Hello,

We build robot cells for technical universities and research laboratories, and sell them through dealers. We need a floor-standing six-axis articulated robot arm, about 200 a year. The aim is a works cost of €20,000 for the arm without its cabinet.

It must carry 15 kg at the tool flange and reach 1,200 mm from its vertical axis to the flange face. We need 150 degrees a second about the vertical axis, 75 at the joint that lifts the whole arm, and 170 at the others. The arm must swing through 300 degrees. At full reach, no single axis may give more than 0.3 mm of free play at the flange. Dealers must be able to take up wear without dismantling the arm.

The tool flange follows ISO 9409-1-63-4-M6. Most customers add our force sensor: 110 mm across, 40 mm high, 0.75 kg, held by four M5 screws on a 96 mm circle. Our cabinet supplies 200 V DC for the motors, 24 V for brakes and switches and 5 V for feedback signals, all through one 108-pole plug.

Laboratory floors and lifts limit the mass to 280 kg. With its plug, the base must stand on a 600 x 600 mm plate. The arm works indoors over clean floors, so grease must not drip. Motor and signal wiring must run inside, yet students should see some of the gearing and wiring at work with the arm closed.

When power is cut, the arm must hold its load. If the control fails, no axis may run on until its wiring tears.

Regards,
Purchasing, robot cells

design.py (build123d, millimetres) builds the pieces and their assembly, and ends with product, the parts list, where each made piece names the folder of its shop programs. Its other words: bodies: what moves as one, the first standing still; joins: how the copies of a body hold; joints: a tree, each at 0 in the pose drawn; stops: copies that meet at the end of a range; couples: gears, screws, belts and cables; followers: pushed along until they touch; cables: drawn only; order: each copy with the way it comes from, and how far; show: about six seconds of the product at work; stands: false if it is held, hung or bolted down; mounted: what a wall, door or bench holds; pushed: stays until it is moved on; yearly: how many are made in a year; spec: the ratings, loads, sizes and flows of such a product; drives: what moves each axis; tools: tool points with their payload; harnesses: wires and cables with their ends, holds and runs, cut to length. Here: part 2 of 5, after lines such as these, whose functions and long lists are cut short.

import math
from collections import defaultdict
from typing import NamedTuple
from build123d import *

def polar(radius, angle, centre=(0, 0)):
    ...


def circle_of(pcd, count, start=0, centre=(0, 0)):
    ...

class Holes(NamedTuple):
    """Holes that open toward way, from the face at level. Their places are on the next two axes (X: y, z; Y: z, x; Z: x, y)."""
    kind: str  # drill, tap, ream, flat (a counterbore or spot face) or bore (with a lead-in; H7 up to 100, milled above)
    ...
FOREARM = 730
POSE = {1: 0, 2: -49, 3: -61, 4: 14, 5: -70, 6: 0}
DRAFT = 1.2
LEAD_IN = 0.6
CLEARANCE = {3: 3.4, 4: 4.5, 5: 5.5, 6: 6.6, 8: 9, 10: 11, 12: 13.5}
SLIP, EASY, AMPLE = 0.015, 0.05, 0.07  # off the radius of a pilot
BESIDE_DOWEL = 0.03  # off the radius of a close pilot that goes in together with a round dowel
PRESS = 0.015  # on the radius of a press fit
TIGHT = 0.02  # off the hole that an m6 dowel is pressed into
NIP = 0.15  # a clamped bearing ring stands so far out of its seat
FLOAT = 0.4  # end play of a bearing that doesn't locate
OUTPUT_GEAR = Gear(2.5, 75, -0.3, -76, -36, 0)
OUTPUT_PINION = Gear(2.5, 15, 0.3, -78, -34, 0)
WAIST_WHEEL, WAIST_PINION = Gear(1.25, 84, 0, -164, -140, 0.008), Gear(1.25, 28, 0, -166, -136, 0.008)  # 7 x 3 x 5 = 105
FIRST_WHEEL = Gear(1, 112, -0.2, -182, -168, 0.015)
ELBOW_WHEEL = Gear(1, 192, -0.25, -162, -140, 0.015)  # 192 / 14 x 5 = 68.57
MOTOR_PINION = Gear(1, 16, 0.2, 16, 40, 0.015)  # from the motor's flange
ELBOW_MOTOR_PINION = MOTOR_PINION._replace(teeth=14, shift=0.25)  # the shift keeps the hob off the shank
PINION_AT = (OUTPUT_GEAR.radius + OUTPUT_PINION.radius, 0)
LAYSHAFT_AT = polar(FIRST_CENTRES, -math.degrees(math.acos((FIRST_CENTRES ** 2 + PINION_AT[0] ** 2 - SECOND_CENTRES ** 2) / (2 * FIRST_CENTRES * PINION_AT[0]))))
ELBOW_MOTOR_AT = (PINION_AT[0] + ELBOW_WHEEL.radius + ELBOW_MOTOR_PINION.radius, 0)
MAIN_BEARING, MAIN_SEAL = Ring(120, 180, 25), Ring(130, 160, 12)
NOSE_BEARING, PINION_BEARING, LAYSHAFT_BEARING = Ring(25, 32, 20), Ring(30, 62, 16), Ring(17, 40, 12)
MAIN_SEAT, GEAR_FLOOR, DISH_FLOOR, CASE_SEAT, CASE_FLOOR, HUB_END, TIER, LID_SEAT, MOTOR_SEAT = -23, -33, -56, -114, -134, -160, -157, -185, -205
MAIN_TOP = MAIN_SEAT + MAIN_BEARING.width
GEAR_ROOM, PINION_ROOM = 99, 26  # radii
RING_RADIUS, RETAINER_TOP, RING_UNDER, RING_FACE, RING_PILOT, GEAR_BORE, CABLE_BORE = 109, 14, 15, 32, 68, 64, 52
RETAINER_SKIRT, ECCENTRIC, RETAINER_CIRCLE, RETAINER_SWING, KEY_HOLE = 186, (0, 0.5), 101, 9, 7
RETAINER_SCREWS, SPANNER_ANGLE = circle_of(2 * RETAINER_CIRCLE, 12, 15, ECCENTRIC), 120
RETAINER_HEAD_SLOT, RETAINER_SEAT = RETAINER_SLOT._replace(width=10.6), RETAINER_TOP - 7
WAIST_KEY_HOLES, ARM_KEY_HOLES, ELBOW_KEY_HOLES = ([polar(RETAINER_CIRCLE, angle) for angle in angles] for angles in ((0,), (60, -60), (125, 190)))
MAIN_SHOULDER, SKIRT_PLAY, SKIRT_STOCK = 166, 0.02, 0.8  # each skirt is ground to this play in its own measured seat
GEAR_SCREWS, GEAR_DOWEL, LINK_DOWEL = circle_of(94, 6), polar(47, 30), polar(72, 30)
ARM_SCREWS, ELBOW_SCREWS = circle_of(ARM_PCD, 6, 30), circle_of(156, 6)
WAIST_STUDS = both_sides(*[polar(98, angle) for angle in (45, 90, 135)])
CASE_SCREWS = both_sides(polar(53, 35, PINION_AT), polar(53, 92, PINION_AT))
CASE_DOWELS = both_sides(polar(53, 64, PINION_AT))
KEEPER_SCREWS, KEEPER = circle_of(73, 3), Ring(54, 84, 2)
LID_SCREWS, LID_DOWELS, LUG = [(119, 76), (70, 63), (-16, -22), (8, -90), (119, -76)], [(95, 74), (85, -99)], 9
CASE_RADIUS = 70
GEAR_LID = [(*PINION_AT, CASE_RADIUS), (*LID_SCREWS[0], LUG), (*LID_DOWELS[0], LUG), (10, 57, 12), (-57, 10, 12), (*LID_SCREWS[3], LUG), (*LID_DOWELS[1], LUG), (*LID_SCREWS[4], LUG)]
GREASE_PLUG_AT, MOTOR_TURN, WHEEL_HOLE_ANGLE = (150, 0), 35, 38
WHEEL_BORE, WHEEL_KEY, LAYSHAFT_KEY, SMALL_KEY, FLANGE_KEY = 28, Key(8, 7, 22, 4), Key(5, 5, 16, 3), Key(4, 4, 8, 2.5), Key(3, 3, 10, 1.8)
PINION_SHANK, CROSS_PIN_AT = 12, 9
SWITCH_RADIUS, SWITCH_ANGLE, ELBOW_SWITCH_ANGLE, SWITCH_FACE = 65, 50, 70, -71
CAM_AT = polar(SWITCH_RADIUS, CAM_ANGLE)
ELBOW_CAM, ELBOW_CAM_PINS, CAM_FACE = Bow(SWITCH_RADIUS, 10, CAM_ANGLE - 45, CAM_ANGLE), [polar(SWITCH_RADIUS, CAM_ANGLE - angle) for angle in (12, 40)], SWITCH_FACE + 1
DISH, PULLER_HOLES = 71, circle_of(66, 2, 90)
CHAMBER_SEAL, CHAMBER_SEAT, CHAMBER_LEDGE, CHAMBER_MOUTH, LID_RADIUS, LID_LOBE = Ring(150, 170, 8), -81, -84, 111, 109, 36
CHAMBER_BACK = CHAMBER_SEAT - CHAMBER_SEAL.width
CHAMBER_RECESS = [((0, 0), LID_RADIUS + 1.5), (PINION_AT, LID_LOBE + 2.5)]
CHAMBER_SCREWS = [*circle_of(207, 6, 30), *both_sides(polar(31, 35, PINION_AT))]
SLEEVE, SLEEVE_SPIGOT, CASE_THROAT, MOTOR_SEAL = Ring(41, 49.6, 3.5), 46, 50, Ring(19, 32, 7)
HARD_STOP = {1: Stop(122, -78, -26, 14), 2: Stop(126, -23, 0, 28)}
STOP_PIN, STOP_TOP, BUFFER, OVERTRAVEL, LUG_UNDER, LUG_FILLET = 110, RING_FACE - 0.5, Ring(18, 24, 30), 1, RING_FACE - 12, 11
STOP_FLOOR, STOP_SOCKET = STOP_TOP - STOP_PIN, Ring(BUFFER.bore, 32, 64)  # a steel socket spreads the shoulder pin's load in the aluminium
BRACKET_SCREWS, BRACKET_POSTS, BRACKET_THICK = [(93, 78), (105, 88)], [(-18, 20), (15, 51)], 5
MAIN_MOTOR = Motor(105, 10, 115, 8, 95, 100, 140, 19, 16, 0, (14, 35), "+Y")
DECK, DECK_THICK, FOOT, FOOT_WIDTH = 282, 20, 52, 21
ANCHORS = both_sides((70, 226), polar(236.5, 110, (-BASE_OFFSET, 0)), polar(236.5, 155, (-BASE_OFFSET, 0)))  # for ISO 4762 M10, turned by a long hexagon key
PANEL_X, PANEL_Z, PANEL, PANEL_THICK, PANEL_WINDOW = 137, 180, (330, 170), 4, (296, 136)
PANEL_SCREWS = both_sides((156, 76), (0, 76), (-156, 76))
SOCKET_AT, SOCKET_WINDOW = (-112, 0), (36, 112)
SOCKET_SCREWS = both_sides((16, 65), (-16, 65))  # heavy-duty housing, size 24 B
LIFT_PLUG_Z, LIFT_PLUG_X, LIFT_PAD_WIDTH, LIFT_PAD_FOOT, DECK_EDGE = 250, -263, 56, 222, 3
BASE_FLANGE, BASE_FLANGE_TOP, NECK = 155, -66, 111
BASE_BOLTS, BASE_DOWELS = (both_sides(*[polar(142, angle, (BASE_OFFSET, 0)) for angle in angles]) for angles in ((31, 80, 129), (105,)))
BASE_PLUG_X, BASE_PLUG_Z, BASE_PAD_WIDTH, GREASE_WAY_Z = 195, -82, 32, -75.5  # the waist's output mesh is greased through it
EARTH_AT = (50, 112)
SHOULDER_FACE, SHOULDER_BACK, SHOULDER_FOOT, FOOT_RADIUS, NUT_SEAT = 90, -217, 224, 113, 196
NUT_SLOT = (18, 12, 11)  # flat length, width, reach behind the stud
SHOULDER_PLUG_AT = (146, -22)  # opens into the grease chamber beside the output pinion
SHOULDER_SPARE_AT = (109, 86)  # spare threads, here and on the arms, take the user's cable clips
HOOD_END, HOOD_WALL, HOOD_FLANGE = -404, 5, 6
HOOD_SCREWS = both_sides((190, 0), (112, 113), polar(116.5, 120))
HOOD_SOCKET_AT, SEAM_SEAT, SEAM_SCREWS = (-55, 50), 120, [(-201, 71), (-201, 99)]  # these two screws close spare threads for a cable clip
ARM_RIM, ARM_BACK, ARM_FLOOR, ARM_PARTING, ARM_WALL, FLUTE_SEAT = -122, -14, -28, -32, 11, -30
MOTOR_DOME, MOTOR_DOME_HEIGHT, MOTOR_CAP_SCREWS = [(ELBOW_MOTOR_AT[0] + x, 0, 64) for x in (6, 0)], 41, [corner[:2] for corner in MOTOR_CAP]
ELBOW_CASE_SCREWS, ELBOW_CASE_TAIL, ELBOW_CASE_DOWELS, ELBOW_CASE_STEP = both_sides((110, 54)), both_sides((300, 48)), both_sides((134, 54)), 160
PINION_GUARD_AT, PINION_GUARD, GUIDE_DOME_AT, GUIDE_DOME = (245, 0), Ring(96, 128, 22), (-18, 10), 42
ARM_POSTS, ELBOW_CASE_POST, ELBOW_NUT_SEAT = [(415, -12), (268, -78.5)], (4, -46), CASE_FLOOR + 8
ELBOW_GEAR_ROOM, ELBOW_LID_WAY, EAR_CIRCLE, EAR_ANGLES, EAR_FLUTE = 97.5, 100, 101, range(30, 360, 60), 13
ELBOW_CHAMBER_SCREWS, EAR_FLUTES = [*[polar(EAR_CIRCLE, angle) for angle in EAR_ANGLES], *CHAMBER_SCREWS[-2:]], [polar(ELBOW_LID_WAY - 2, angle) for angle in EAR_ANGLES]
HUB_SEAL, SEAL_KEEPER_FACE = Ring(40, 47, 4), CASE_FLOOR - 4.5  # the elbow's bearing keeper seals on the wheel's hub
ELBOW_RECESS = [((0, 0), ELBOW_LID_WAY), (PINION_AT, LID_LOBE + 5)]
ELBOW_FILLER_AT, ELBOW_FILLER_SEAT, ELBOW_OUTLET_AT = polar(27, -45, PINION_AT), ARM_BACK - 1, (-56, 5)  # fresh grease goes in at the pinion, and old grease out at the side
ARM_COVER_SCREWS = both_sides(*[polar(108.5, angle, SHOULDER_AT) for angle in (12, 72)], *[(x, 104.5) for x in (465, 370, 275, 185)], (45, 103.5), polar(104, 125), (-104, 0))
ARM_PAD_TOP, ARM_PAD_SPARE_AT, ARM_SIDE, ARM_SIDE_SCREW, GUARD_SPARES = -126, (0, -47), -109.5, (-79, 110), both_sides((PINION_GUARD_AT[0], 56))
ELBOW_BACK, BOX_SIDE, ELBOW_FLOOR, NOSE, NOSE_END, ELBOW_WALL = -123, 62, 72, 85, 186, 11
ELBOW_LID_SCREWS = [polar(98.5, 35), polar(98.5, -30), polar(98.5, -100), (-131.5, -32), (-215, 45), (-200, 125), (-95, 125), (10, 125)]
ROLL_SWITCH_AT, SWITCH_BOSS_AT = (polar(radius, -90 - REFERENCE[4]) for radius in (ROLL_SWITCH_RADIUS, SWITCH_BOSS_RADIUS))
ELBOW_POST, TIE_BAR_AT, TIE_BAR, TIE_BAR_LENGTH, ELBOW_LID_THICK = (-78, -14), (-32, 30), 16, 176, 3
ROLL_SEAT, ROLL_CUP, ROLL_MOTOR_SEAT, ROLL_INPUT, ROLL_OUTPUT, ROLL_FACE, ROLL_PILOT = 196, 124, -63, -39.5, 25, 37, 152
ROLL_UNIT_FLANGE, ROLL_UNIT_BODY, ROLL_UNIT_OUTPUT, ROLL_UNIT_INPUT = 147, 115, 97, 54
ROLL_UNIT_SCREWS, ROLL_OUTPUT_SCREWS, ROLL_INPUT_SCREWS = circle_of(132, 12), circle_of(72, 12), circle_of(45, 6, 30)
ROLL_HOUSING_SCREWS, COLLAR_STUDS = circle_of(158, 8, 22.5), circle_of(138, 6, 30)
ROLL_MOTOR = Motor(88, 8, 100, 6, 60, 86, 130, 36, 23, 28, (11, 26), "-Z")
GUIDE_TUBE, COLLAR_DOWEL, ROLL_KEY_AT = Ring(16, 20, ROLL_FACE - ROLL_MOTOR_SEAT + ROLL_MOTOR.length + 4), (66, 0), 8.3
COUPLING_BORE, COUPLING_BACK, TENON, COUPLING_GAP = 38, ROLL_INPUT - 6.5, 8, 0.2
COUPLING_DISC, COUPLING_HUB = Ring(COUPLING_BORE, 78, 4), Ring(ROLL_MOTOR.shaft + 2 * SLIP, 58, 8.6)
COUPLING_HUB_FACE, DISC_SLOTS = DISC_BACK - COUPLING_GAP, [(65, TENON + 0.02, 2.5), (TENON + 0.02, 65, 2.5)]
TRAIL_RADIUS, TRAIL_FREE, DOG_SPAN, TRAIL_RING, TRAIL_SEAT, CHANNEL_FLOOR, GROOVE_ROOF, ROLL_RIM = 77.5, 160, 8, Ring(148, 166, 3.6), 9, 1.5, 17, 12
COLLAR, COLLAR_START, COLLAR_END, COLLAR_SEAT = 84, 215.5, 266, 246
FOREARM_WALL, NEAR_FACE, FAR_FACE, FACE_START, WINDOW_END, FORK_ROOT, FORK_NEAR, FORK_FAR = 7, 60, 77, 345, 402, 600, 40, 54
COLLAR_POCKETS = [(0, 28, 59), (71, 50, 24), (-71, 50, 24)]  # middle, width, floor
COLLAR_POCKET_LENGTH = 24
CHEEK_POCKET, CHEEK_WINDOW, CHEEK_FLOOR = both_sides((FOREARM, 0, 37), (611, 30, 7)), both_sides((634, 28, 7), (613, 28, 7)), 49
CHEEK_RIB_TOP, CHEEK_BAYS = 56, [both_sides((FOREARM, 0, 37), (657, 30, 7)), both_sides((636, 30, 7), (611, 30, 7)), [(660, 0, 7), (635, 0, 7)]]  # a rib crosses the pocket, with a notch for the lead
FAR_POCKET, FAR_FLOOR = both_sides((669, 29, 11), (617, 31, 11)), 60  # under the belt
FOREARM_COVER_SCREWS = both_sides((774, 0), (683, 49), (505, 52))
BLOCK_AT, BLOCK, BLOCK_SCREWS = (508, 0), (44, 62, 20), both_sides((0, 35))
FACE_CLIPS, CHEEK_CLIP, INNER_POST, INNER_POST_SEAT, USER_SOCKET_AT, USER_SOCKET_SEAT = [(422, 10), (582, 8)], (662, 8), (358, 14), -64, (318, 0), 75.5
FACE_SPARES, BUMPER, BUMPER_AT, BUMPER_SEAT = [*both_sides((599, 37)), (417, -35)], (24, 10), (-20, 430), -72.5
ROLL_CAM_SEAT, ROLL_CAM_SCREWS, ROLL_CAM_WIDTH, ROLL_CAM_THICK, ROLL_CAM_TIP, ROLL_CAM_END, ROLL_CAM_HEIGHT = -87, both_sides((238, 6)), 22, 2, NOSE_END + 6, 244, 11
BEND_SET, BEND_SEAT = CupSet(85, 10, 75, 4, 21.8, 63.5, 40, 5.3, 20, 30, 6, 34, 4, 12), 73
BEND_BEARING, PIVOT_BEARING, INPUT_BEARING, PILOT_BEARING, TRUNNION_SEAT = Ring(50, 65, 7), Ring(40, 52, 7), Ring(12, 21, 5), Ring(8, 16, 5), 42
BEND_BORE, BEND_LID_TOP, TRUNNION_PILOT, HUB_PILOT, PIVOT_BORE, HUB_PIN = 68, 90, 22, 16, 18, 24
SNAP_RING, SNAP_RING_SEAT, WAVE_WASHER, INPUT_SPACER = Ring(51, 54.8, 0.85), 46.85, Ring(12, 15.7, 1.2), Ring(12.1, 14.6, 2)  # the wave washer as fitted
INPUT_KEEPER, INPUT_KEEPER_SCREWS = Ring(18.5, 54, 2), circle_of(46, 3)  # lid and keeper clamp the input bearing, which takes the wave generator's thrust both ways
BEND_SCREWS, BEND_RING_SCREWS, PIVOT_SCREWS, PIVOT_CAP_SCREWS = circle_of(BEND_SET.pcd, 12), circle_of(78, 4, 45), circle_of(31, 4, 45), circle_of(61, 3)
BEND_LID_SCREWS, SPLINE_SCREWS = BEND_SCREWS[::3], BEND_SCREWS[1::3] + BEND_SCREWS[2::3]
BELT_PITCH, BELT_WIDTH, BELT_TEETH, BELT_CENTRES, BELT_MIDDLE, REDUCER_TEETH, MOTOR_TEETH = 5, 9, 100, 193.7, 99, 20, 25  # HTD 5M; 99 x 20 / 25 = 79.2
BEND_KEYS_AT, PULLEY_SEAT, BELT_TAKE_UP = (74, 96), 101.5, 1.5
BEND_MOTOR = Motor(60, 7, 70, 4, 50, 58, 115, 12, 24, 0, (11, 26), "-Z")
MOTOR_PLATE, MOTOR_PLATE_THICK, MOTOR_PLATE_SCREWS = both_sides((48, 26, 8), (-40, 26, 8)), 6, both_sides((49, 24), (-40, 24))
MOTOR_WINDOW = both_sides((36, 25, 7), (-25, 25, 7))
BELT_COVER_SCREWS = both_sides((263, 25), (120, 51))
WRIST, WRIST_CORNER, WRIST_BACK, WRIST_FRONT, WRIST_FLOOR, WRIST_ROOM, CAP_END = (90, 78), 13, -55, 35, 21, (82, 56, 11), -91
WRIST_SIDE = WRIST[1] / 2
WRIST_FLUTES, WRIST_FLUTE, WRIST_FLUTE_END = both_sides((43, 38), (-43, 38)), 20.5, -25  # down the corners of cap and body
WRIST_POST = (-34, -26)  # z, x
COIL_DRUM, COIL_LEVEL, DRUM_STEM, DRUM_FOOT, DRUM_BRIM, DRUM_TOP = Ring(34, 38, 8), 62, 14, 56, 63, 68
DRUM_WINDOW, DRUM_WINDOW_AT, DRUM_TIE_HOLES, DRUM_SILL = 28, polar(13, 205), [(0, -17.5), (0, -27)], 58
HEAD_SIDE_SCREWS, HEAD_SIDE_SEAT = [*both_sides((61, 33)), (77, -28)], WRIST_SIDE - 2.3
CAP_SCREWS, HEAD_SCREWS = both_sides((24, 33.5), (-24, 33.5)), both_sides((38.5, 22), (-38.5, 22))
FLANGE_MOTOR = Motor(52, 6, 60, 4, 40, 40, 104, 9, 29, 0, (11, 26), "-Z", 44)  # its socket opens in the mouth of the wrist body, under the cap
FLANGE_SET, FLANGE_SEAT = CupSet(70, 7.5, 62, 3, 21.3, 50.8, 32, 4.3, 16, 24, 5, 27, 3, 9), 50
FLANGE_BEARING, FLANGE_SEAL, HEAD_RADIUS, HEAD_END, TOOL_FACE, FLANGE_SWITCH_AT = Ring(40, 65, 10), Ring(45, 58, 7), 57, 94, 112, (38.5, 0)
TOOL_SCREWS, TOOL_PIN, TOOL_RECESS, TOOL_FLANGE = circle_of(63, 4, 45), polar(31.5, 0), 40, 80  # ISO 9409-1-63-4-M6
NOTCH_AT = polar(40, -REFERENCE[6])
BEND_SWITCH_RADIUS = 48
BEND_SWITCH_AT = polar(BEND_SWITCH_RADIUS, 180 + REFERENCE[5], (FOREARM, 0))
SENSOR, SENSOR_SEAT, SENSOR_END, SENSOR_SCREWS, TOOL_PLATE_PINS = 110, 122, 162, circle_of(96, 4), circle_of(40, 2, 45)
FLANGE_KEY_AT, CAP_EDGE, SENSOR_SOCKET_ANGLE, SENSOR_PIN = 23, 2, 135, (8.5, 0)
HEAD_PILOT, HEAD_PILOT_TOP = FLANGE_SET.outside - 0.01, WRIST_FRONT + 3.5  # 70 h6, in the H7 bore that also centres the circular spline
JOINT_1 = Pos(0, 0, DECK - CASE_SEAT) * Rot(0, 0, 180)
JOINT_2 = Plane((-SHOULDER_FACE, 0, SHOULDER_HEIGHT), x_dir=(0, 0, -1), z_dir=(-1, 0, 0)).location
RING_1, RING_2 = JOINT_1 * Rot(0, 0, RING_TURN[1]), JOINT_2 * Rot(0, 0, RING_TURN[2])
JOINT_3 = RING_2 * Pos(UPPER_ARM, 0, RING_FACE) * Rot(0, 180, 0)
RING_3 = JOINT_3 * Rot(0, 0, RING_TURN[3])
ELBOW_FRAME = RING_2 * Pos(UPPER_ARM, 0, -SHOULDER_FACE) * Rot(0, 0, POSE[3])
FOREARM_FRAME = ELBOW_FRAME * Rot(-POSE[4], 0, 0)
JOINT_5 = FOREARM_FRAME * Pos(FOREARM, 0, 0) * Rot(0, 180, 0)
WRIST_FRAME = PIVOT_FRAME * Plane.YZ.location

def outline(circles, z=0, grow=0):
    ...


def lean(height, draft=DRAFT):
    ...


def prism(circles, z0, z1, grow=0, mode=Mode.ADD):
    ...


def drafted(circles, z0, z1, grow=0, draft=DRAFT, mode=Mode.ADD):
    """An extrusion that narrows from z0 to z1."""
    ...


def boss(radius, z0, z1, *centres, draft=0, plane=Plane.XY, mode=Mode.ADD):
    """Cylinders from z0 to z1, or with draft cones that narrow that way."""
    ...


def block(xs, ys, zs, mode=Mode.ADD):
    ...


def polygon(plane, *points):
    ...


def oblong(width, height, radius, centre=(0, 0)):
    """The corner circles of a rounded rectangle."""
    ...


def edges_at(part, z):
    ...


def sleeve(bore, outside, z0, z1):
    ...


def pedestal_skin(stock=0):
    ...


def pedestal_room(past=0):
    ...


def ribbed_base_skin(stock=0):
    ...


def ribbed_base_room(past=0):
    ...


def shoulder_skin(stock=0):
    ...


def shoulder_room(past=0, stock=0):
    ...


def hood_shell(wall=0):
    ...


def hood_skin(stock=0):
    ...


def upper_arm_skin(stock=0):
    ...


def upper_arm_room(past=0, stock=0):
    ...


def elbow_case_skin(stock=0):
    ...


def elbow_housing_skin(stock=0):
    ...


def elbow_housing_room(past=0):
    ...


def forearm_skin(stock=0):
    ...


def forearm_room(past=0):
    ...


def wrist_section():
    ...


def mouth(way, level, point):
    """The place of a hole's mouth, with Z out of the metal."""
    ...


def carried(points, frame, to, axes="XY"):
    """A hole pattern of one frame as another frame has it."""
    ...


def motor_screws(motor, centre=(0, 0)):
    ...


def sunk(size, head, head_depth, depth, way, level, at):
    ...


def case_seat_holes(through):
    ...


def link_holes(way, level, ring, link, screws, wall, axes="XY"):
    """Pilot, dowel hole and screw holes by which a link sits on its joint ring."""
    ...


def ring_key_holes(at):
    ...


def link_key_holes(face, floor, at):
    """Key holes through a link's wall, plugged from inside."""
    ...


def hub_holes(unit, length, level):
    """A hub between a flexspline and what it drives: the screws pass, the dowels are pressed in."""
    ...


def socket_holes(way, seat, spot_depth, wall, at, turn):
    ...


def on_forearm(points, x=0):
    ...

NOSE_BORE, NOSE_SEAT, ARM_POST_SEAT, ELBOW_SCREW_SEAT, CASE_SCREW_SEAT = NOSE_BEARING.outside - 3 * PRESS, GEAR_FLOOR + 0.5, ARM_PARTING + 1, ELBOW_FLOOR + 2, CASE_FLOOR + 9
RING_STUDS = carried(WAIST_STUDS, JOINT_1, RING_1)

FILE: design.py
MAIN_SEAT_HOLES = [Holes("bore", RETAINER_SKIRT, -MAIN_SEAT, "+Z", 0, [ECCENTRIC]), Holes("bore", MAIN_SHOULDER, MAIN_SEAT - GEAR_FLOOR, "+Z", MAIN_SEAT, through=True),
                   Holes("tap", 6, 15, "+Z", 0, RETAINER_SCREWS), Holes("flat", 48, 2, "-Z", NOSE_SEAT - 2, [PINION_AT]),
                   Holes("bore", NOSE_BORE, NOSE_BEARING.width, "-Z", NOSE_SEAT, [PINION_AT])]
PINION_SEAT_HOLES = [Holes("bore", PINION_BEARING.outside, PINION_BEARING.width, "-Z", CASE_FLOOR, [PINION_AT]), Holes("flat", CASE_THROAT, 4, "-Z", CASE_FLOOR + PINION_BEARING.width, [PINION_AT], True),
                     Holes("tap", 4, 10, "-Z", CASE_FLOOR, carried(KEEPER_SCREWS, Pos(*PINION_AT), Pos(0, 0)))]
CHAMBER_TAPS = Holes("tap", 4, 11, "-Z", CHAMBER_SEAT, CHAMBER_SCREWS)
CHAMBER_LID_BORES = [Holes("bore", SLEEVE_SPIGOT, CHAMBER_SEAL.width, "-Z", CHAMBER_BACK, [PINION_AT], True), Holes("bore", CHAMBER_SEAL.outside, CHAMBER_SEAL.width, "-Z", CHAMBER_BACK, through=True)]
CHAMBER_LID_HOLES = [*sunk(4, 7.5, 4, CHAMBER_SEAL.width, "-Z", CHAMBER_BACK, CHAMBER_SCREWS), *CHAMBER_LID_BORES]
ELBOW_CHAMBER_LID_HOLES = [Holes("drill", CLEARANCE[3], CHAMBER_SEAL.width, "-Z", CHAMBER_BACK, ELBOW_CHAMBER_SCREWS, True), *CHAMBER_LID_BORES]
ELBOW_CHAMBER_TAPS = Holes("tap", 3, 10, "-Z", CHAMBER_SEAT, ELBOW_CHAMBER_SCREWS)
ARM_KEY_WAYS, ELBOW_KEY_WAYS = link_key_holes(0, ARM_FLOOR, carried(ARM_KEY_HOLES, RING_2, JOINT_3)), link_key_holes(SHOULDER_FACE, BOX_SIDE - 7, ELBOW_KEY_HOLES)
PEDESTAL_HOLES = [Holes("tap", 12, DECK_THICK, "+Z", DECK, carried(BASE_BOLTS, JOINT_1, Pos(0, 0)), True), Holes("ream", 10 - TIGHT, 12, "+Z", DECK, carried(BASE_DOWELS, JOINT_1, Pos(0, 0))),
                  Holes("flat", 17, 5, "+Z", FOOT + 3, ANCHORS), Holes("drill", 11, FOOT, "-Z", 0, ANCHORS, True),
                  Holes("tap", 5, 14, "+X", PANEL_X, [(y, PANEL_Z + z) for y, z in PANEL_SCREWS], True), Holes("tap", 20, 18, "-X", LIFT_PLUG_X, [(0, LIFT_PLUG_Z)], True, 1.5)]
RIBBED_BASE_HOLES = [*MAIN_SEAT_HOLES, *case_seat_holes(False), *sunk(12, 20, 2, BASE_FLANGE_TOP + 1 - CASE_SEAT, "+Z", BASE_FLANGE_TOP + 1, BASE_BOLTS),
                     Holes("ream", 10, 13, "-Z", CASE_SEAT, BASE_DOWELS), Holes("tap", 5, 13, "-Z", CASE_SEAT, [EARTH_AT]), CHAMBER_TAPS,
                     Holes("flat", 20, 2, "+Z", HARD_STOP[1].seat + 2, [HARD_STOP[1].at]), Holes("ream", BUFFER.bore, HARD_STOP[1].seat - STOP_FLOOR, "+Z", HARD_STOP[1].seat, [HARD_STOP[1].at]),
                     Holes("tap", 20, 17, "+X", BASE_PLUG_X, [(0, BASE_PLUG_Z)], fine=1.5), Holes("drill", 5, BASE_PLUG_X - PINION_AT[0] - PINION_ROOM - 20, "+X", BASE_PLUG_X - 21, [(0, GREASE_WAY_Z)], True)]
SHOULDER_HOLES = [*MAIN_SEAT_HOLES, *case_seat_holes(True), *link_holes("+X", SHOULDER_FOOT, RING_1, JOINT_2, RING_STUDS, SHOULDER_FOOT - NUT_SEAT, "YZ"),
                  Holes("tap", 20, -GEAR_FLOOR, "+Z", 0, [SHOULDER_PLUG_AT], True, 1.5), Holes("tap", 4, 12, "-Z", SHOULDER_BACK, HOOD_SCREWS),
                  Holes("flat", 9, 2, "+Y", SEAM_SEAT + 2, SEAM_SCREWS), Holes("tap", 4, 10, "+Y", SEAM_SEAT, SEAM_SCREWS, True),
                  Holes("bore", STOP_SOCKET.outside, STOP_SOCKET.width, "+Z", 0, [HARD_STOP[2].at]), Holes("flat", BUFFER.bore + 0.5, -STOP_SOCKET.width - STOP_FLOOR, "+Z", -STOP_SOCKET.width, [HARD_STOP[2].at]),
                  CHAMBER_TAPS, Holes("tap", 5, 10, "+Z", 0, [SHOULDER_SPARE_AT]), Holes("drill", KEY_HOLE, 33, "+X", SHOULDER_FOOT, carried(WAIST_KEY_HOLES, JOINT_1, JOINT_2, "YZ"), True)]
HOOD_HOLES = [Holes("drill", 4.5, HOOD_FLANGE, "+Z", SHOULDER_BACK, HOOD_SCREWS, True), *socket_holes("-Z", HOOD_END + 0.5, 1.5, HOOD_WALL, HOOD_SOCKET_AT, 0)]
GEAR_CASE_HOLES = [*PINION_SEAT_HOLES, Holes("bore", LAYSHAFT_BEARING.outside, LAYSHAFT_BEARING.width, "-Z", CASE_FLOOR, [LAYSHAFT_AT]), Holes("flat", 30, 1.5, "-Z", CASE_FLOOR + LAYSHAFT_BEARING.width, [LAYSHAFT_AT]),
                   *sunk(8, 15, CASE_SCREW_SEAT - CASE_FLOOR, CASE_SEAT - CASE_FLOOR, "-Z", CASE_FLOOR, CASE_SCREWS), Holes("ream", 8, CASE_SEAT - CASE_FLOOR, "-Z", CASE_FLOOR, CASE_DOWELS, True),
                   Holes("tap", 6, 12, "-Z", LID_SEAT, LID_SCREWS), Holes("ream", 6 - TIGHT, 10, "-Z", LID_SEAT, LID_DOWELS)]
GEAR_CASE_POCKETS = [(PINION_AT, 63.5, CASE_FLOOR), (LAYSHAFT_AT, FIRST_WHEEL.tip + 2.2, TIER - 8), (LAYSHAFT_AT, 22, CASE_FLOOR), ((0, 0), 13, TIER - 6)]  # centre, radius, floor
GEAR_LID_HOLES = [Holes("bore", LAYSHAFT_BEARING.outside, LAYSHAFT_BEARING.width + 1 + FLOAT, "+Z", LID_SEAT, [LAYSHAFT_AT]), Holes("flat", 28, 1, "+Z", LID_SEAT - LAYSHAFT_BEARING.width - 1 - FLOAT, [LAYSHAFT_AT]),
                  Holes("ream", 6, 11, "+Z", LID_SEAT, LID_DOWELS), Holes("bore", MAIN_MOTOR.spigot, 3.5, "-Z", MOTOR_SEAT), Holes("drill", 24, LID_SEAT - MOTOR_SEAT, "-Z", MOTOR_SEAT, through=True),
                  *sunk(6, 11, 10, LID_SEAT - MOTOR_SEAT, "-Z", MOTOR_SEAT, LID_SCREWS), Holes("tap", 8, LID_SEAT - MOTOR_SEAT, "-Z", MOTOR_SEAT, circle_of(MAIN_MOTOR.pcd, 4, 45 + MOTOR_TURN), True),
                  Holes("tap", 20, LID_SEAT - MOTOR_SEAT, "-Z", MOTOR_SEAT, [GREASE_PLUG_AT], True, 1.5)]
UPPER_ARM_HOLES = [*MAIN_SEAT_HOLES, *link_holes("+Z", 0, RING_2, JOINT_3, ARM_SCREWS, -FLUTE_SEAT), Holes("flat", 20, 3, "-Z", FLUTE_SEAT - 3, carried(ARM_SCREWS, RING_2, JOINT_3)),
                   Holes("tap", 8, 16, "-Z", CASE_SEAT, ELBOW_CASE_SCREWS), Holes("tap", 8, 16, "-Z", ARM_RIM, ELBOW_CASE_TAIL), Holes("ream", 8 - TIGHT, 10, "-Z", CASE_SEAT, ELBOW_CASE_DOWELS),
                   Holes("tap", 4, 10, "-Z", ARM_RIM, ARM_COVER_SCREWS), Holes("flat", 20, 2, "-Z", ARM_POST_SEAT - 2, ARM_POSTS), Holes("tap", 6, 11, "-Z", ARM_POST_SEAT, ARM_POSTS),
                   Holes("tap", 4, 9, "+Z", ARM_BACK, MOTOR_CAP_SCREWS), Holes("tap", 6, 12, "-X", ARM_PAD_TOP, [ARM_PAD_SPARE_AT]), Holes("tap", 3, ARM_WALL, "-Y", ARM_SIDE, [ARM_SIDE_SCREW], True),
                   *ARM_KEY_WAYS, ELBOW_CHAMBER_TAPS, Holes("tap", 8, -ARM_SIDE - ELBOW_GEAR_ROOM + 1, "+Y", 0.5 - ARM_SIDE, [ELBOW_OUTLET_AT], True, 1), Holes("flat", 12, 12, "+Z", ELBOW_FILLER_SEAT + 12, [ELBOW_FILLER_AT]),
                   Holes("tap", 8, 10, "+Z", ELBOW_FILLER_SEAT, [ELBOW_FILLER_AT], fine=1), Holes("flat", 7, 32, "+Z", ELBOW_FILLER_SEAT, [ELBOW_FILLER_AT])]
ELBOW_CASE_HOLES = [*PINION_SEAT_HOLES, *sunk(8, 15, CASE_SCREW_SEAT - CASE_FLOOR, CASE_SEAT - CASE_FLOOR, "-Z", CASE_FLOOR, ELBOW_CASE_SCREWS), *sunk(8, 15, 1, ARM_RIM - CASE_FLOOR, "-Z", CASE_FLOOR, ELBOW_CASE_TAIL),
                    Holes("ream", 8, CASE_SEAT - CASE_FLOOR, "-Z", CASE_FLOOR, ELBOW_CASE_DOWELS, True), Holes("bore", MAIN_MOTOR.spigot, 3.5, "+Z", ARM_RIM, [ELBOW_MOTOR_AT]),
                    Holes("drill", 24, ARM_RIM - CASE_FLOOR, "+Z", ARM_RIM, [ELBOW_MOTOR_AT], True), Holes("tap", 8, ARM_RIM - CASE_FLOOR, "+Z", ARM_RIM, motor_screws(MAIN_MOTOR, ELBOW_MOTOR_AT), True),
                    Holes("tap", 8, 14, "+Z", CASE_SEAT, [polar(SWITCH_RADIUS, ELBOW_SWITCH_ANGLE)], True, 1), Holes("tap", 4, 7, "+Z", CASE_SEAT, [ELBOW_CASE_POST]),
                    Holes("flat", 24, 2, "-Z", ELBOW_NUT_SEAT - 2, [polar(SWITCH_RADIUS, ELBOW_SWITCH_ANGLE)]), Holes("tap", 4, 9, "-Z", CASE_FLOOR - PINION_GUARD.width, GUARD_SPARES)]
ELBOW_HOLES = [*link_holes("+Z", SHOULDER_FACE, RING_3, ELBOW_FRAME, ELBOW_SCREWS, SHOULDER_FACE - ELBOW_FLOOR), Holes("flat", 20, 3, "-Z", ELBOW_SCREW_SEAT - 3, carried(ELBOW_SCREWS, RING_3, ELBOW_FRAME) + [ELBOW_POST, TIE_BAR_AT]),
               Holes("tap", 6, SHOULDER_FACE - ELBOW_FLOOR, "+Z", SHOULDER_FACE, [ELBOW_POST], True), Holes("tap", 8, SHOULDER_FACE - ELBOW_FLOOR, "+Z", SHOULDER_FACE, [TIE_BAR_AT], True),
               Holes("bore", ROLL_CUP, 16, "+X", NOSE_END, through=True), Holes("tap", 4, 10, "+X", NOSE_END, ROLL_HOUSING_SCREWS),
               Holes("drill", 7, 68, "+X", NOSE_END, [ROLL_SWITCH_AT], True), Holes("tap", 8, 30, "+X", NOSE_END, [ROLL_SWITCH_AT], fine=1), Holes("tap", 4, 9, "-Z", ELBOW_BACK, ELBOW_LID_SCREWS), *ELBOW_KEY_WAYS]
FOREARM_HOLES = [Holes("bore", ROLL_PILOT, ROLL_SEAT + ROLL_FACE - COLLAR_START, "-X", COLLAR_START), Holes("drill", 9, COLLAR_SEAT - ROLL_SEAT - ROLL_FACE, "-X", ROLL_SEAT + ROLL_FACE, COLLAR_STUDS, True),
                 Holes("ream", 6, 11, "-X", ROLL_SEAT + ROLL_FACE, [COLLAR_DOWEL]), Holes("tap", 4, 9, "+Z", NEAR_FACE, FOREARM_COVER_SCREWS), Holes("tap", 4, 10, "+Z", NEAR_FACE, FACE_CLIPS + carried(BLOCK_SCREWS, Pos(*BLOCK_AT), Pos(0, 0)), True),
                 Holes("tap", 4, CHEEK_FLOOR - FORK_NEAR, "+Z", CHEEK_FLOOR, [CHEEK_CLIP], True), Holes("tap", 8, CHEEK_FLOOR - FORK_NEAR, "+Z", CHEEK_FLOOR, [BEND_SWITCH_AT], True, 1),
                 Holes("bore", SNAP_RING.outside + 1.2, CHEEK_FLOOR - SNAP_RING_SEAT, "+Z", CHEEK_FLOOR, [(FOREARM, 0)]), *sunk(3, 6, 4, BEND_SEAT - FORK_FAR, "-Z", -BEND_SEAT, on_forearm(BEND_RING_SCREWS)),
                 Holes("tap", 3, CHEEK_FLOOR - FORK_NEAR, "+Z", CHEEK_FLOOR, carried(PIVOT_CAP_SCREWS, Pos(FOREARM, 0), Pos(0, 0)), True),
                 *socket_holes("+Z", USER_SOCKET_SEAT, 6, FOREARM_WALL, USER_SOCKET_AT, 45), Holes("tap", 3, 7, "+Z", NEAR_FACE, FACE_SPARES),
                 Holes("flat", BUMPER[0] + 2, 3, "-Y", BUMPER_SEAT - 3, [BUMPER_AT]), Holes("tap", 5, FOREARM_WALL, "-Y", BUMPER_SEAT, [BUMPER_AT], True),
                 Holes("bore", BEND_SET.outside, FAR_FACE - BEND_SEAT, "-Z", -FAR_FACE, [(FOREARM, 0)]), Holes("bore", BEND_BORE, BEND_SEAT - FORK_FAR, "-Z", -BEND_SEAT, [(FOREARM, 0)], True),
                 Holes("drill", 4.5, BEND_SEAT - FORK_FAR, "-Z", -BEND_SEAT, on_forearm(BEND_SCREWS), True), Holes("tap", 5, 8, "-Z", -FAR_FACE, on_forearm(MOTOR_PLATE_SCREWS, BELT_CENTRES), True),
                 Holes("tap", 4, 8, "-Z", -FAR_FACE, on_forearm(BELT_COVER_SCREWS[::3]), True), Holes("tap", 4, 9, "-Z", -FAR_FACE, on_forearm(BELT_COVER_SCREWS[1:3])),
                 Holes("tap", 4, 7, "-Z", ROLL_CAM_SEAT, ROLL_CAM_SCREWS), Holes("tap", 6, FAR_FACE + INNER_POST_SEAT, "-Z", -FAR_FACE, [INNER_POST], True)]
FLANGE_MOTOR_BORE = Holes("bore", FLANGE_MOTOR.spigot, HEAD_PILOT_TOP - WRIST_FLOOR, "+Z", HEAD_PILOT_TOP, through=True)
WRIST_HOLES = [Holes("tap", 4, 9, "+Z", WRIST_FRONT, HEAD_SCREWS), Holes("drill", 4.5, WRIST_FRONT - WRIST_FLOOR, "+Z", WRIST_FRONT, [FLANGE_SWITCH_AT], True),
               FLANGE_MOTOR_BORE, Holes("tap", 4, HEAD_PILOT_TOP - WRIST_FLOOR, "+Z", HEAD_PILOT_TOP, motor_screws(FLANGE_MOTOR), True),
               Holes("tap", 3, 9, "-Z", WRIST_BACK, CAP_SCREWS), Holes("bore", TRUNNION_PILOT, 11, "+Y", WRIST_SIDE, through=True), Holes("ream", HUB_PILOT, WRIST[1], "+Y", WRIST_SIDE, through=True),
               Holes("bore", HUB_PILOT, 3, "-Y", -WRIST_SIDE), Holes("ream", BEND_SET.pin, 11, "-Y", -WRIST_SIDE, carried(BEND_SET.pins, JOINT_5 * Rot(0, 0, -POSE[5]), WRIST_FRAME, "ZX"), True),
               Holes("tap", 4, 11, "+Y", WRIST_SIDE, [*PIVOT_SCREWS, WRIST_POST], True), Holes("tap", BEND_SET.boss_screw, 11, "-Y", -WRIST_SIDE, BEND_SET.boss_screws, True), Holes("ream", 6 - TIGHT, 11, "+Y", WRIST_SIDE, [(-BEND_SWITCH_RADIUS, 0)], True)]
CAP_HOLES = sunk(3, 6.5, 24, WRIST_BACK - CAP_END, "-Z", CAP_END, CAP_SCREWS)
HEAD_HOLES = [Holes("tap", 3, 10, "-Z", FLANGE_SEAT, circle_of(FLANGE_SET.pcd, 12)), Holes("drill", 4.5, 40, "-Z", WRIST_FRONT, HEAD_SCREWS + [FLANGE_SWITCH_AT]),
              Holes("drill", 4.5, 22, "+Z", HEAD_END, HEAD_SCREWS), Holes("tap", 5, 19, "+Z", HEAD_END, [FLANGE_SWITCH_AT], fine=0.5),
              Holes("flat", 8, WRIST_SIDE - HEAD_SIDE_SEAT, "+Y", WRIST_SIDE, HEAD_SIDE_SCREWS), Holes("tap", 4, 9.5, "+Y", HEAD_SIDE_SEAT, HEAD_SIDE_SCREWS)]
HEAD_RING_HOLES = [*sunk(4, 8, 4, FLANGE_SEAL.width, "+Z", HEAD_END + FLANGE_SEAL.width, HEAD_SCREWS), Holes("drill", 10, FLANGE_SEAL.width, "+Z", HEAD_END + FLANGE_SEAL.width, [FLANGE_SWITCH_AT], True)]
OUTPUT_GEAR_HOLES = [Holes("tap", 12, 21, "+Z", MAIN_TOP, GEAR_SCREWS), Holes("ream", 10 - TIGHT, 12, "+Z", MAIN_TOP, [GEAR_DOWEL])]
CAM_SEAT_HOLES = [Holes("ream", 10 - TIGHT, 10, "-Z", DISH_FLOOR, [CAM_AT]), Holes("ream", 4 - TIGHT, 11, "-Z", DISH_FLOOR, ELBOW_CAM_PINS)]
ELBOW_CAM_HOLES = [Holes("ream", 4 - TIGHT / 2, DISH_FLOOR - CAM_FACE, "+Z", DISH_FLOOR, ELBOW_CAM_PINS, True)]
WHEEL_PULLER_HOLES = [Holes("tap", 8, WAIST_WHEEL.high - WAIST_WHEEL.low, "-Z", WAIST_WHEEL.low, PULLER_HOLES, True)]
SPANNER_HOLES = [Holes("drill", 6, 6, "+X", RING_RADIUS, [(0, RETAINER_SEAT)])]

RING_HOLES = [*sunk(12, 20, 13, RING_FACE - MAIN_TOP, "+Z", RING_FACE, GEAR_SCREWS), Holes("ream", 10, RING_FACE - MAIN_TOP, "+Z", RING_FACE, [GEAR_DOWEL], True), Holes("ream", 10 - TIGHT, 12, "+Z", RING_FACE, [LINK_DOWEL])]
WAIST_RING_HOLES = [*RING_HOLES, Holes("tap", 10, RING_FACE - RING_UNDER, "+Z", RING_FACE, RING_STUDS, True), ring_key_holes(carried(WAIST_KEY_HOLES, JOINT_1, RING_1))]
SHOULDER_RING_HOLES = [*RING_HOLES, Holes("tap", 10, RING_FACE - RING_UNDER, "+Z", RING_FACE, ARM_SCREWS, True), ring_key_holes(ARM_KEY_HOLES)]
SEAL_KEEPER_HOLES = sunk(4, 8, CASE_FLOOR - KEEPER.width - SEAL_KEEPER_FACE, CASE_FLOOR - SEAL_KEEPER_FACE, "-Z", SEAL_KEEPER_FACE, KEEPER_SCREWS)
TIE_BAR_HOLES = [Holes("tap", 8, 23, "-Z", 0)]
JOINT_RING_HOLES = [*RING_HOLES, Holes("tap", 10, RING_FACE - RING_UNDER, "+Z", RING_FACE, ELBOW_SCREWS, True), ring_key_holes(carried(ELBOW_KEY_HOLES, ELBOW_FRAME, RING_3))]
PINION_SHAFT_HOLES = [Holes("tap", 8, 15, "-Z", HUB_END + 0.5)]
ELBOW_WHEEL_HOLES = [Holes("flat", 28, ELBOW_WHEEL.high - ELBOW_WHEEL.low, "-Z", ELBOW_WHEEL.low, circle_of(88, 4, WHEEL_HOLE_ANGLE), True)]
CROSS_PIN_HOLES = [Holes("drill", 4, MAIN_MOTOR.shaft, "+X", MAIN_MOTOR.shaft / 2, [(0, CROSS_PIN_AT)], True)]
ROLL_HOUSING_HOLES = [*sunk(4, 7.5, 15, 22, "+Z", ROLL_RIM, ROLL_HOUSING_SCREWS), Holes("tap", 5, 10, "+Z", 0, ROLL_UNIT_SCREWS, True), Holes("tap", 6, 10, "-Z", ROLL_MOTOR_SEAT, motor_screws(ROLL_MOTOR), True)]
ROLL_FLANGE_HOLES = [*sunk(5, 10, 6, ROLL_FACE - ROLL_OUTPUT, "+Z", ROLL_FACE, ROLL_OUTPUT_SCREWS), Holes("tap", 8, 12, "+Z", ROLL_FACE, COLLAR_STUDS), Holes("ream", 6 - TIGHT, 10, "+Z", ROLL_FACE, [COLLAR_DOWEL])]
COUPLING_HOLES = sunk(4, 7.5, 4.1, ROLL_INPUT - COUPLING_BACK, "-Z", COUPLING_BACK, ROLL_INPUT_SCREWS)
COUPLING_HUB_HOLES = [Holes("tap", 3, (COUPLING_HUB.outside - ROLL_MOTOR.shaft) / 2 + 0.5, "-X", -COUPLING_HUB.outside / 2, [(0, COUPLING_HUB_FACE - COUPLING_HUB.width / 2)], True)]
BEND_RING_HOLES = [Holes("tap", 4, FORK_FAR - FORK_NEAR, "+Z", FORK_FAR, BEND_SCREWS, True), Holes("tap", 3, 8, "+Z", FORK_FAR, BEND_RING_SCREWS)]
BEND_HUB_HOLES = hub_holes(BEND_SET, BEND_SEAT - BEND_SET.depth - WRIST_SIDE, BEND_SEAT - BEND_SET.depth)
BEND_LID_THICK = BEND_LID_TOP - BEND_SEAT - BEND_SET.width
BEND_LID_HOLES = [*sunk(4, 7.5, 4, BEND_LID_THICK, "+Z", BEND_LID_TOP, BEND_LID_SCREWS), Holes("drill", 7.5, BEND_LID_THICK, "+Z", BEND_LID_TOP, SPLINE_SCREWS, True),
                  Holes("tap", 3, BEND_LID_THICK - 1, "+Z", BEND_LID_TOP, INPUT_KEEPER_SCREWS, True)]
INPUT_SHAFT_HOLES = [Holes("tap", 4, 8, "+Z", FAR_FACE + BEND_MOTOR.reach)]
PIVOT_HOLES = [Holes("drill", 4.5, CHEEK_FLOOR + 2 - WRIST_SIDE, "+Z", CHEEK_FLOOR + 2, PIVOT_SCREWS, True)]
COIL_DRUM_HOLES = [Holes("flat", d, DRUM_TOP - DRUM_SILL, "+Z", DRUM_TOP, points) for d, points in ((DRUM_WINDOW, [DRUM_WINDOW_AT]), (6, DRUM_TIE_HOLES))]
PIVOT_CAP_HOLES = sunk(3, 6, 3, 9, "+Z", CHEEK_FLOOR + 9, PIVOT_CAP_SCREWS)
FLANGE_BOSS, FLANGE_BACK = FLANGE_SEAT + FLANGE_SET.depth, HEAD_END - FLANGE_BEARING.width
FLANGE_HUB_HOLES = hub_holes(FLANGE_SET, FLANGE_BACK - FLANGE_BOSS, FLANGE_BACK)
TOOL_FLANGE_HOLES = [Holes("tap", FLANGE_SET.boss_screw, 10, "-Z", FLANGE_BACK, FLANGE_SET.boss_screws), Holes("ream", FLANGE_SET.pin, 9, "-Z", FLANGE_BACK, FLANGE_SET.pins), Holes("flat", 8, 3, "-Z", TOOL_FACE - 10, [NOTCH_AT]),
                     Holes("tap", 6, 10, "+Z", TOOL_FACE, TOOL_SCREWS, True), Holes("ream", 6, 10, "+Z", TOOL_FACE, [TOOL_PIN], True)]
ADAPTER_HOLES = [*sunk(6, 11, 6.5, SENSOR_SEAT - TOOL_FACE, "+Z", SENSOR_SEAT, TOOL_SCREWS), Holes("ream", 6 - TIGHT, SENSOR_SEAT - TOOL_FACE, "+Z", SENSOR_SEAT, [TOOL_PIN], True), Holes("tap", 5, SENSOR_SEAT - TOOL_FACE, "+Z", SENSOR_SEAT, SENSOR_SCREWS, True)]
TOOL_PLATE_HOLES = [*sunk(8, 15, 9, 15, "+Z", SENSOR_END + 15, [(0, 0)]), Holes("ream", 4 - TIGHT, 5, "+Z", SENSOR_END + 15, TOOL_PLATE_PINS, True), Holes("ream", 4 - TIGHT, 4, "-Z", SENSOR_END, [SENSOR_PIN])]
PANEL_TAPS = [Holes("tap", 4, PANEL_THICK, "+Z", PANEL_THICK, carried(SOCKET_SCREWS, Pos(*SOCKET_AT), Pos(0, 0)), True)]
BRACKET_TAPS = [Holes("tap", 8, BRACKET_THICK, "+Z", BRACKET_THICK, [polar(SWITCH_RADIUS, SWITCH_ANGLE)], True, 1), Holes("tap", 4, BRACKET_THICK, "+Z", BRACKET_THICK, BRACKET_POSTS, True)]
MOTOR_PLATE_HOLES = [Holes("bore", BEND_MOTOR.spigot, MOTOR_PLATE_THICK, "-Z", 0, through=True), Holes("drill", 4.5, MOTOR_PLATE_THICK, "-Z", 0, motor_screws(BEND_MOTOR), True)]
MOTOR_PLATE_SLOTS = [[(x + end, y, CLEARANCE[5] / 2) for end in (BELT_TAKE_UP, -BELT_TAKE_UP)] for x, y in MOTOR_PLATE_SCREWS]


def drilled(table, turn=0):
    cutters = []
    for holes in table:
        r, depth = holes.d / 2, holes.depth
        profile = [(0, 0), (r + LEAD_IN, 0), (r, -LEAD_IN), (r, -depth)] if holes.kind == "bore" else [(0, 0), (r, 0), (r, -depth)]
        if holes.kind in ("tap", "ream") and not holes.through:
            core, run_on = (r - holes.pitch / 2, 3 * holes.pitch) if holes.kind == "tap" else (r - 0.1, 1)
            profile += [(core, -depth), (core, -depth - run_on)]
        cutter = Solid.revolve(polygon(Plane.XZ, *profile, (0, profile[-1][1])).face(), 360, Axis.Z)
        cutters += [Rot(0, 0, turn) * mouth(holes.way, holes.level, point) * cutter for point in holes.at]
    add(cutters, mode=Mode.SUBTRACT)


# ---- Castings and milled housings
def make_pedestal():
    with BuildPart() as pedestal:
        add(pedestal_skin())
        chamfer(edges_at(pedestal, DECK), DECK_EDGE)
        add(pedestal_room(), mode=Mode.SUBTRACT)
        drilled(PEDESTAL_HOLES)
    return pedestal.part


def chamber_seat():
    for centre, radius in CHAMBER_RECESS:
        boss(radius, CHAMBER_LEDGE - 1, CHAMBER_SEAT, centre, mode=Mode.SUBTRACT)


def make_ribbed_base():
    with BuildPart() as base:
        add(ribbed_base_skin())
        add(ribbed_base_room(), mode=Mode.SUBTRACT)
        chamber_seat()
        drilled(RIBBED_BASE_HOLES)
    return base.part


def make_shoulder_housing():
    with BuildPart() as housing:
        add(shoulder_skin())
        add(shoulder_room(), mode=Mode.SUBTRACT)
        for along, across in WAIST_STUDS:  # seats of the nuts
            side = math.copysign(1, across)
            with BuildSketch(Plane((NUT_SEAT - NUT_SLOT[1] / 2, across - NUT_SLOT[2] * side, along - SHOULDER_FACE), x_dir=(0, 0, 1), z_dir=(0, side, 0))):
                SlotCenterToCenter(*NUT_SLOT[:2])
            extrude(amount=70, mode=Mode.SUBTRACT)
        chamber_seat()
        drilled(SHOULDER_HOLES)
    return housing.part


def make_shoulder_hood():
    with BuildPart() as hood:
        add(hood_skin())
        add(hood_shell(HOOD_WALL), mode=Mode.SUBTRACT)
        drilled(HOOD_HOLES)
    return hood.part


def gear_case_skin(stock=0):
    with BuildPart() as skin:
        drafted(GEAR_LID, LID_SEAT - stock, TIER, lean(stock) + 0.5)
        boss(CASE_RADIUS - 0.5, TIER, CASE_SEAT + stock, PINION_AT, draft=DRAFT)
        boss(30, TIER, CASE_SEAT + stock, LAYSHAFT_AT, draft=DRAFT)
    return skin.part


def make_gear_case():
    with BuildPart() as case:
        add(gear_case_skin())
        for centre, radius, floor in GEAR_CASE_POCKETS:
            boss(radius, LID_SEAT, floor, centre, mode=Mode.SUBTRACT)
        drilled(GEAR_CASE_HOLES)
    return case.part


def make_gear_lid():
    with BuildPart() as lid:
        prism(GEAR_LID, MOTOR_SEAT, LID_SEAT)
        drilled(GEAR_LID_HOLES)
    return lid.part


def make_upper_arm():
    with BuildPart() as arm:
        add(upper_arm_skin())
        add(upper_arm_room(), mode=Mode.SUBTRACT)
        for centre, radius in ELBOW_RECESS:
            boss(radius, ARM_RIM, CHAMBER_SEAT, centre, mode=Mode.SUBTRACT)
        boss(EAR_FLUTE / 2, ARM_RIM, CHAMBER_SEAT, *EAR_FLUTES, mode=Mode.SUBTRACT)
        drilled(UPPER_ARM_HOLES)
    return arm.part


def make_elbow_gear_case():
    with BuildPart() as case:
        add(elbow_case_skin())
        block((ELBOW_CASE_STEP, 330), (-100, 100), (ARM_RIM, CASE_SEAT), Mode.SUBTRACT)
        drilled(ELBOW_CASE_HOLES)
    return case.part


def make_elbow_housing():
    with BuildPart() as housing:
        add(elbow_housing_skin())
        add(elbow_housing_room(), mode=Mode.SUBTRACT)
        drilled(ELBOW_HOLES)
    return housing.part


def collar_pocket(middle, width):
    return oblong(COLLAR_POCKET_LENGTH, width, 6.5, (COLLAR_SEAT + COLLAR_POCKET_LENGTH / 2, middle))


def fork_gap(stock=0):
    """The gap between the cheeks, on Z and X."""
    return oblong(FORK_NEAR + FORK_FAR - 2 * stock, 240, 11, ((FORK_NEAR - FORK_FAR) / 2, FORK_ROOT + stock + 120))


def make_forearm():
    with BuildPart() as forearm:
        add(forearm_skin())
        add(forearm_room(), mode=Mode.SUBTRACT)
        extrude(Plane.ZX * outline(fork_gap()), 90, both=True, mode=Mode.SUBTRACT)
        prism(CHEEK_POCKET, CHEEK_RIB_TOP, NEAR_FACE, mode=Mode.SUBTRACT)
        for bay in CHEEK_BAYS:
            prism(bay, CHEEK_FLOOR, CHEEK_RIB_TOP, mode=Mode.SUBTRACT)
        prism(FAR_POCKET, -FAR_FACE, -FAR_FLOOR, mode=Mode.SUBTRACT)
        prism(CHEEK_WINDOW, FORK_NEAR - 4, CHEEK_FLOOR, mode=Mode.SUBTRACT)
        extrude(FOREARM_FRAME.inverse() * JOINT_5 * Pos(BELT_CENTRES, 0) * outline(MOTOR_WINDOW, FAR_FACE), 10, dir=(0, 0, 1), mode=Mode.SUBTRACT)
        for middle, width, floor in COLLAR_POCKETS:
            for side in (1, -1):
                prism(collar_pocket(middle, width), side * floor, side * 95, mode=Mode.SUBTRACT)
        boss(PIVOT_BEARING.outside / 2, FORK_NEAR, CHEEK_FLOOR, (FOREARM, 0), mode=Mode.SUBTRACT)  # bored in line with the seats of the far cheek
        drilled(FOREARM_HOLES)
    return forearm.part


def make_wrist_body():
    with BuildPart() as body:
        prism(wrist_section(), WRIST_BACK, WRIST_FRONT)
        boss(HEAD_PILOT / 2, WRIST_FRONT, HEAD_PILOT_TOP)
        chamfer(edges_at(body, HEAD_PILOT_TOP), LEAD_IN / 2)
        boss(WRIST_FLUTE / 2, WRIST_BACK, WRIST_FLUTE_END, *WRIST_FLUTES, mode=Mode.SUBTRACT)
        prism(oblong(*WRIST_ROOM), WRIST_BACK, WRIST_FLOOR, mode=Mode.SUBTRACT)
        drilled(WRIST_HOLES)
    return body.part


def make_wrist_cap():
    with BuildPart() as cap:
        prism(wrist_section(), CAP_END, WRIST_BACK)
        chamfer(edges_at(cap, CAP_END), CAP_EDGE)
        boss(WRIST_FLUTE / 2, CAP_END, WRIST_BACK, *WRIST_FLUTES, mode=Mode.SUBTRACT)
        prism(oblong(*WRIST_ROOM), CAP_END + 4, WRIST_BACK, mode=Mode.SUBTRACT)
        drilled(CAP_HOLES)
    return cap.part


def make_motor_plate():
    with BuildPart() as plate:
        prism(MOTOR_PLATE, 0, MOTOR_PLATE_THICK)
        for slot in MOTOR_PLATE_SLOTS:
            prism(slot, 0, MOTOR_PLATE_THICK, mode=Mode.SUBTRACT)
        drilled(MOTOR_PLATE_HOLES)
    return plate.part


# ---- Gears and turned pieces
def cut_teeth(gear):
    """Involute gaps of 20 degrees; a tooth stands on +X."""
    involute = lambda angle: math.tan(angle) - angle
    pressure = math.radians(20)
    base, root = gear.radius * math.cos(pressure), gear.tip - 2.25 * gear.module
    thick = (math.pi / 2 + 2 * gear.shift * math.tan(pressure) - gear.thinned / gear.module) / gear.teeth
    half_gap = lambda r: math.degrees(math.pi / gear.teeth - thick - involute(pressure) + involute(math.acos(min(base / r, 1))))
    start, end = max(base, root), gear.tip + 0.1 * gear.module
    left, right = ([polar(r, side * half_gap(r)) for r in (root, start, 0.6 * start + 0.4 * end, end)] for side in (1, -1))
    with BuildSketch(Plane.XY.offset(gear.low)) as gap:
        with BuildLine():
            for flank in (left, right):
                ThreePointArc(*flank[1:])
                if start > root:
                    Line(*flank[:2])
            Line(left[0], right[0])
            Polyline(left[3], (end + gear.module, 0), right[3])
        make_face()
    with PolarLocations(0, gear.teeth, 180 / gear.teeth):
        add(Solid.extrude(gap.sketch.face(), (0, 0, gear.high - gear.low)), mode=Mode.SUBTRACT)


def keyway_top(key, bore):
    return bore / 2 - key.seat + key.height + 0.2


def keyway(key, bore):
    block((0, keyway_top(key, bore)), (-key.width / 2, key.width / 2), (-250, 250), Mode.SUBTRACT)


def key_seat(key, shaft, z):
    with BuildSketch(Plane((shaft / 2 - key.seat, 0, z), x_dir=(0, 0, 1), z_dir=(1, 0, 0))) as seat:
        SlotOverall(key.length, key.width)
    extrude(seat.sketch, key.seat + 0.5, mode=Mode.SUBTRACT)


def stepped(*steps):
    """The profile of a solid shaft: z, diameter, z, diameter, ..., z."""
    sides = [(d / 2, z) for k, d in enumerate(steps[1::2]) for z in steps[2 * k:2 * k + 3:2]]
    return [(0, steps[0]), *sides, (0, steps[-1])]


def wheel_profile(gear):
    bore, hub, recess = WHEEL_BORE / 2, HUB_SEAL.bore / 2, 23
    return [(bore, HUB_END), (recess, HUB_END), (recess, gear.low), (gear.tip, gear.low), (gear.tip, gear.high), (hub, gear.high), (hub, CASE_FLOOR), (bore, CASE_FLOOR)]


def layshaft_profile(gear):
    journal, width = LAYSHAFT_BEARING.bore, LAYSHAFT_BEARING.width
    collar = (22, CASE_FLOOR) if gear.high < CASE_FLOOR else ()
    return stepped(LID_SEAT - 1 - width, journal, gear.low, 2 * gear.tip, gear.high, *collar, journal, CASE_FLOOR + width)


OUTPUT_GEAR_PROFILE = [(GEAR_BORE / 2 + 20, DISH_FLOOR), (DISH, DISH_FLOOR), (DISH, CHAMBER_BACK), (CHAMBER_SEAL.bore / 2, CHAMBER_BACK), (CHAMBER_SEAL.bore / 2, OUTPUT_GEAR.low), (OUTPUT_GEAR.tip, OUTPUT_GEAR.low),
                       (OUTPUT_GEAR.tip, OUTPUT_GEAR.high), (68, OUTPUT_GEAR.high), (68, MAIN_SEAT), (MAIN_BEARING.bore / 2, MAIN_SEAT), (MAIN_BEARING.bore / 2, MAIN_TOP - NIP),
                       (GEAR_BORE / 2, MAIN_TOP - NIP), (GEAR_BORE / 2, DISH_FLOOR + 20)]
SKIRT_END, SKIRT_RADIUS = MAIN_SEAT + 1, RETAINER_SKIRT / 2 - SKIRT_PLAY
RETAINER_PROFILE = [(MAIN_SEAL.outside / 2, MAIN_TOP), (MAIN_BEARING.outside / 2, MAIN_TOP), (MAIN_BEARING.outside / 2, SKIRT_END), (SKIRT_RADIUS + SKIRT_STOCK, SKIRT_END), (SKIRT_RADIUS + SKIRT_STOCK, NIP),
                    (RING_RADIUS, NIP), (RING_RADIUS, RETAINER_TOP), (MAIN_SEAL.outside / 2, RETAINER_TOP)]
PINION_SLEEVE_PROFILE = [(SLEEVE.bore / 2, CASE_SEAT - SLEEVE.width), *stepped(CASE_SEAT - SLEEVE.width, SLEEVE.outside, CHAMBER_BACK, SLEEVE_SPIGOT - 2 * SLIP, CHAMBER_SEAT)[1:-1], (SLEEVE.bore / 2, CHAMBER_SEAT)]
RING_PROFILE = [(CABLE_BORE / 2, MAIN_TOP - 4), (GEAR_BORE / 2 - BESIDE_DOWEL, MAIN_TOP - 4), (GEAR_BORE / 2 - BESIDE_DOWEL, MAIN_TOP), (MAIN_SEAL.bore / 2, MAIN_TOP), (MAIN_SEAL.bore / 2, RING_UNDER), (RING_RADIUS, RING_UNDER),
                (RING_RADIUS, RING_FACE), (RING_PILOT / 2 - EASY, RING_FACE), (RING_PILOT / 2 - EASY, RING_FACE + 4), (CABLE_BORE / 2, RING_FACE + 4)]
SEAL_KEEPER_PROFILE = sleeve(HUB_SEAL.outside, KEEPER.outside, SEAL_KEEPER_FACE, CASE_FLOOR)
STOP_PIN_PROFILE = stepped(STOP_FLOOR, BUFFER.bore - 3 * SLIP, STOP_TOP)
STOP_SOCKET_PROFILE = sleeve(STOP_SOCKET.bore, STOP_SOCKET.outside + 3 * PRESS, -STOP_SOCKET.width, 0)

PINION_SHAFT_PROFILE = stepped(HUB_END + 0.5, WHEEL_BORE + 2 * PRESS, CASE_FLOOR + 0.5, PINION_BEARING.bore, OUTPUT_PINION.low, 2 * OUTPUT_PINION.tip, OUTPUT_PINION.high, NOSE_BEARING.bore, NOSE_SEAT + NOSE_BEARING.width - 1)
SPACER_PROFILE = sleeve(PINION_BEARING.bore + 0.2, 38, CASE_FLOOR + PINION_BEARING.width, OUTPUT_PINION.low)
END_WASHER_PROFILE = [(4.25, HUB_END - 1.29), (8.96, HUB_END - 6), (18, HUB_END - 6), (18, HUB_END), (4.25, HUB_END)]  # countersink for ISO 10642 M8
FIRST_WHEEL_PROFILE = [(LAYSHAFT_BEARING.bore / 2 - PRESS, LID_SEAT - 1), *stepped(LID_SEAT - 1, 24, LID_SEAT + 1, 32, FIRST_WHEEL.low, 2 * FIRST_WHEEL.tip, FIRST_WHEEL.high, 32, WAIST_PINION.low)[1:-1], (LAYSHAFT_BEARING.bore / 2 - PRESS, WAIST_PINION.low)]
MOTOR_PINION_PROFILE, ELBOW_MOTOR_PINION_PROFILE = (stepped(0, PINION_SHANK - 2 * SLIP, gear.low, 2 * gear.tip, gear.high) for gear in (MOTOR_PINION, ELBOW_MOTOR_PINION))
ROLL_HOUSING_PROFILE = [(ROLL_MOTOR.spigot / 2, ROLL_MOTOR_SEAT), (ROLL_CUP / 2 - AMPLE, ROLL_MOTOR_SEAT), (ROLL_CUP / 2 - AMPLE, NOSE_END - ROLL_SEAT), (NOSE, NOSE_END - ROLL_SEAT), (NOSE, ROLL_RIM),
                        (TRAIL_RING.outside / 2 + 0.15, ROLL_RIM), (TRAIL_RING.outside / 2 + 0.15, TRAIL_SEAT), (ROLL_UNIT_FLANGE / 2 + 0.5, TRAIL_SEAT),
                        (ROLL_UNIT_FLANGE / 2 + 0.5, 0), (ROLL_UNIT_BODY / 2, 0), (ROLL_UNIT_BODY / 2, ROLL_MOTOR_SEAT + 10), (ROLL_MOTOR.spigot / 2, ROLL_MOTOR_SEAT + 10)]
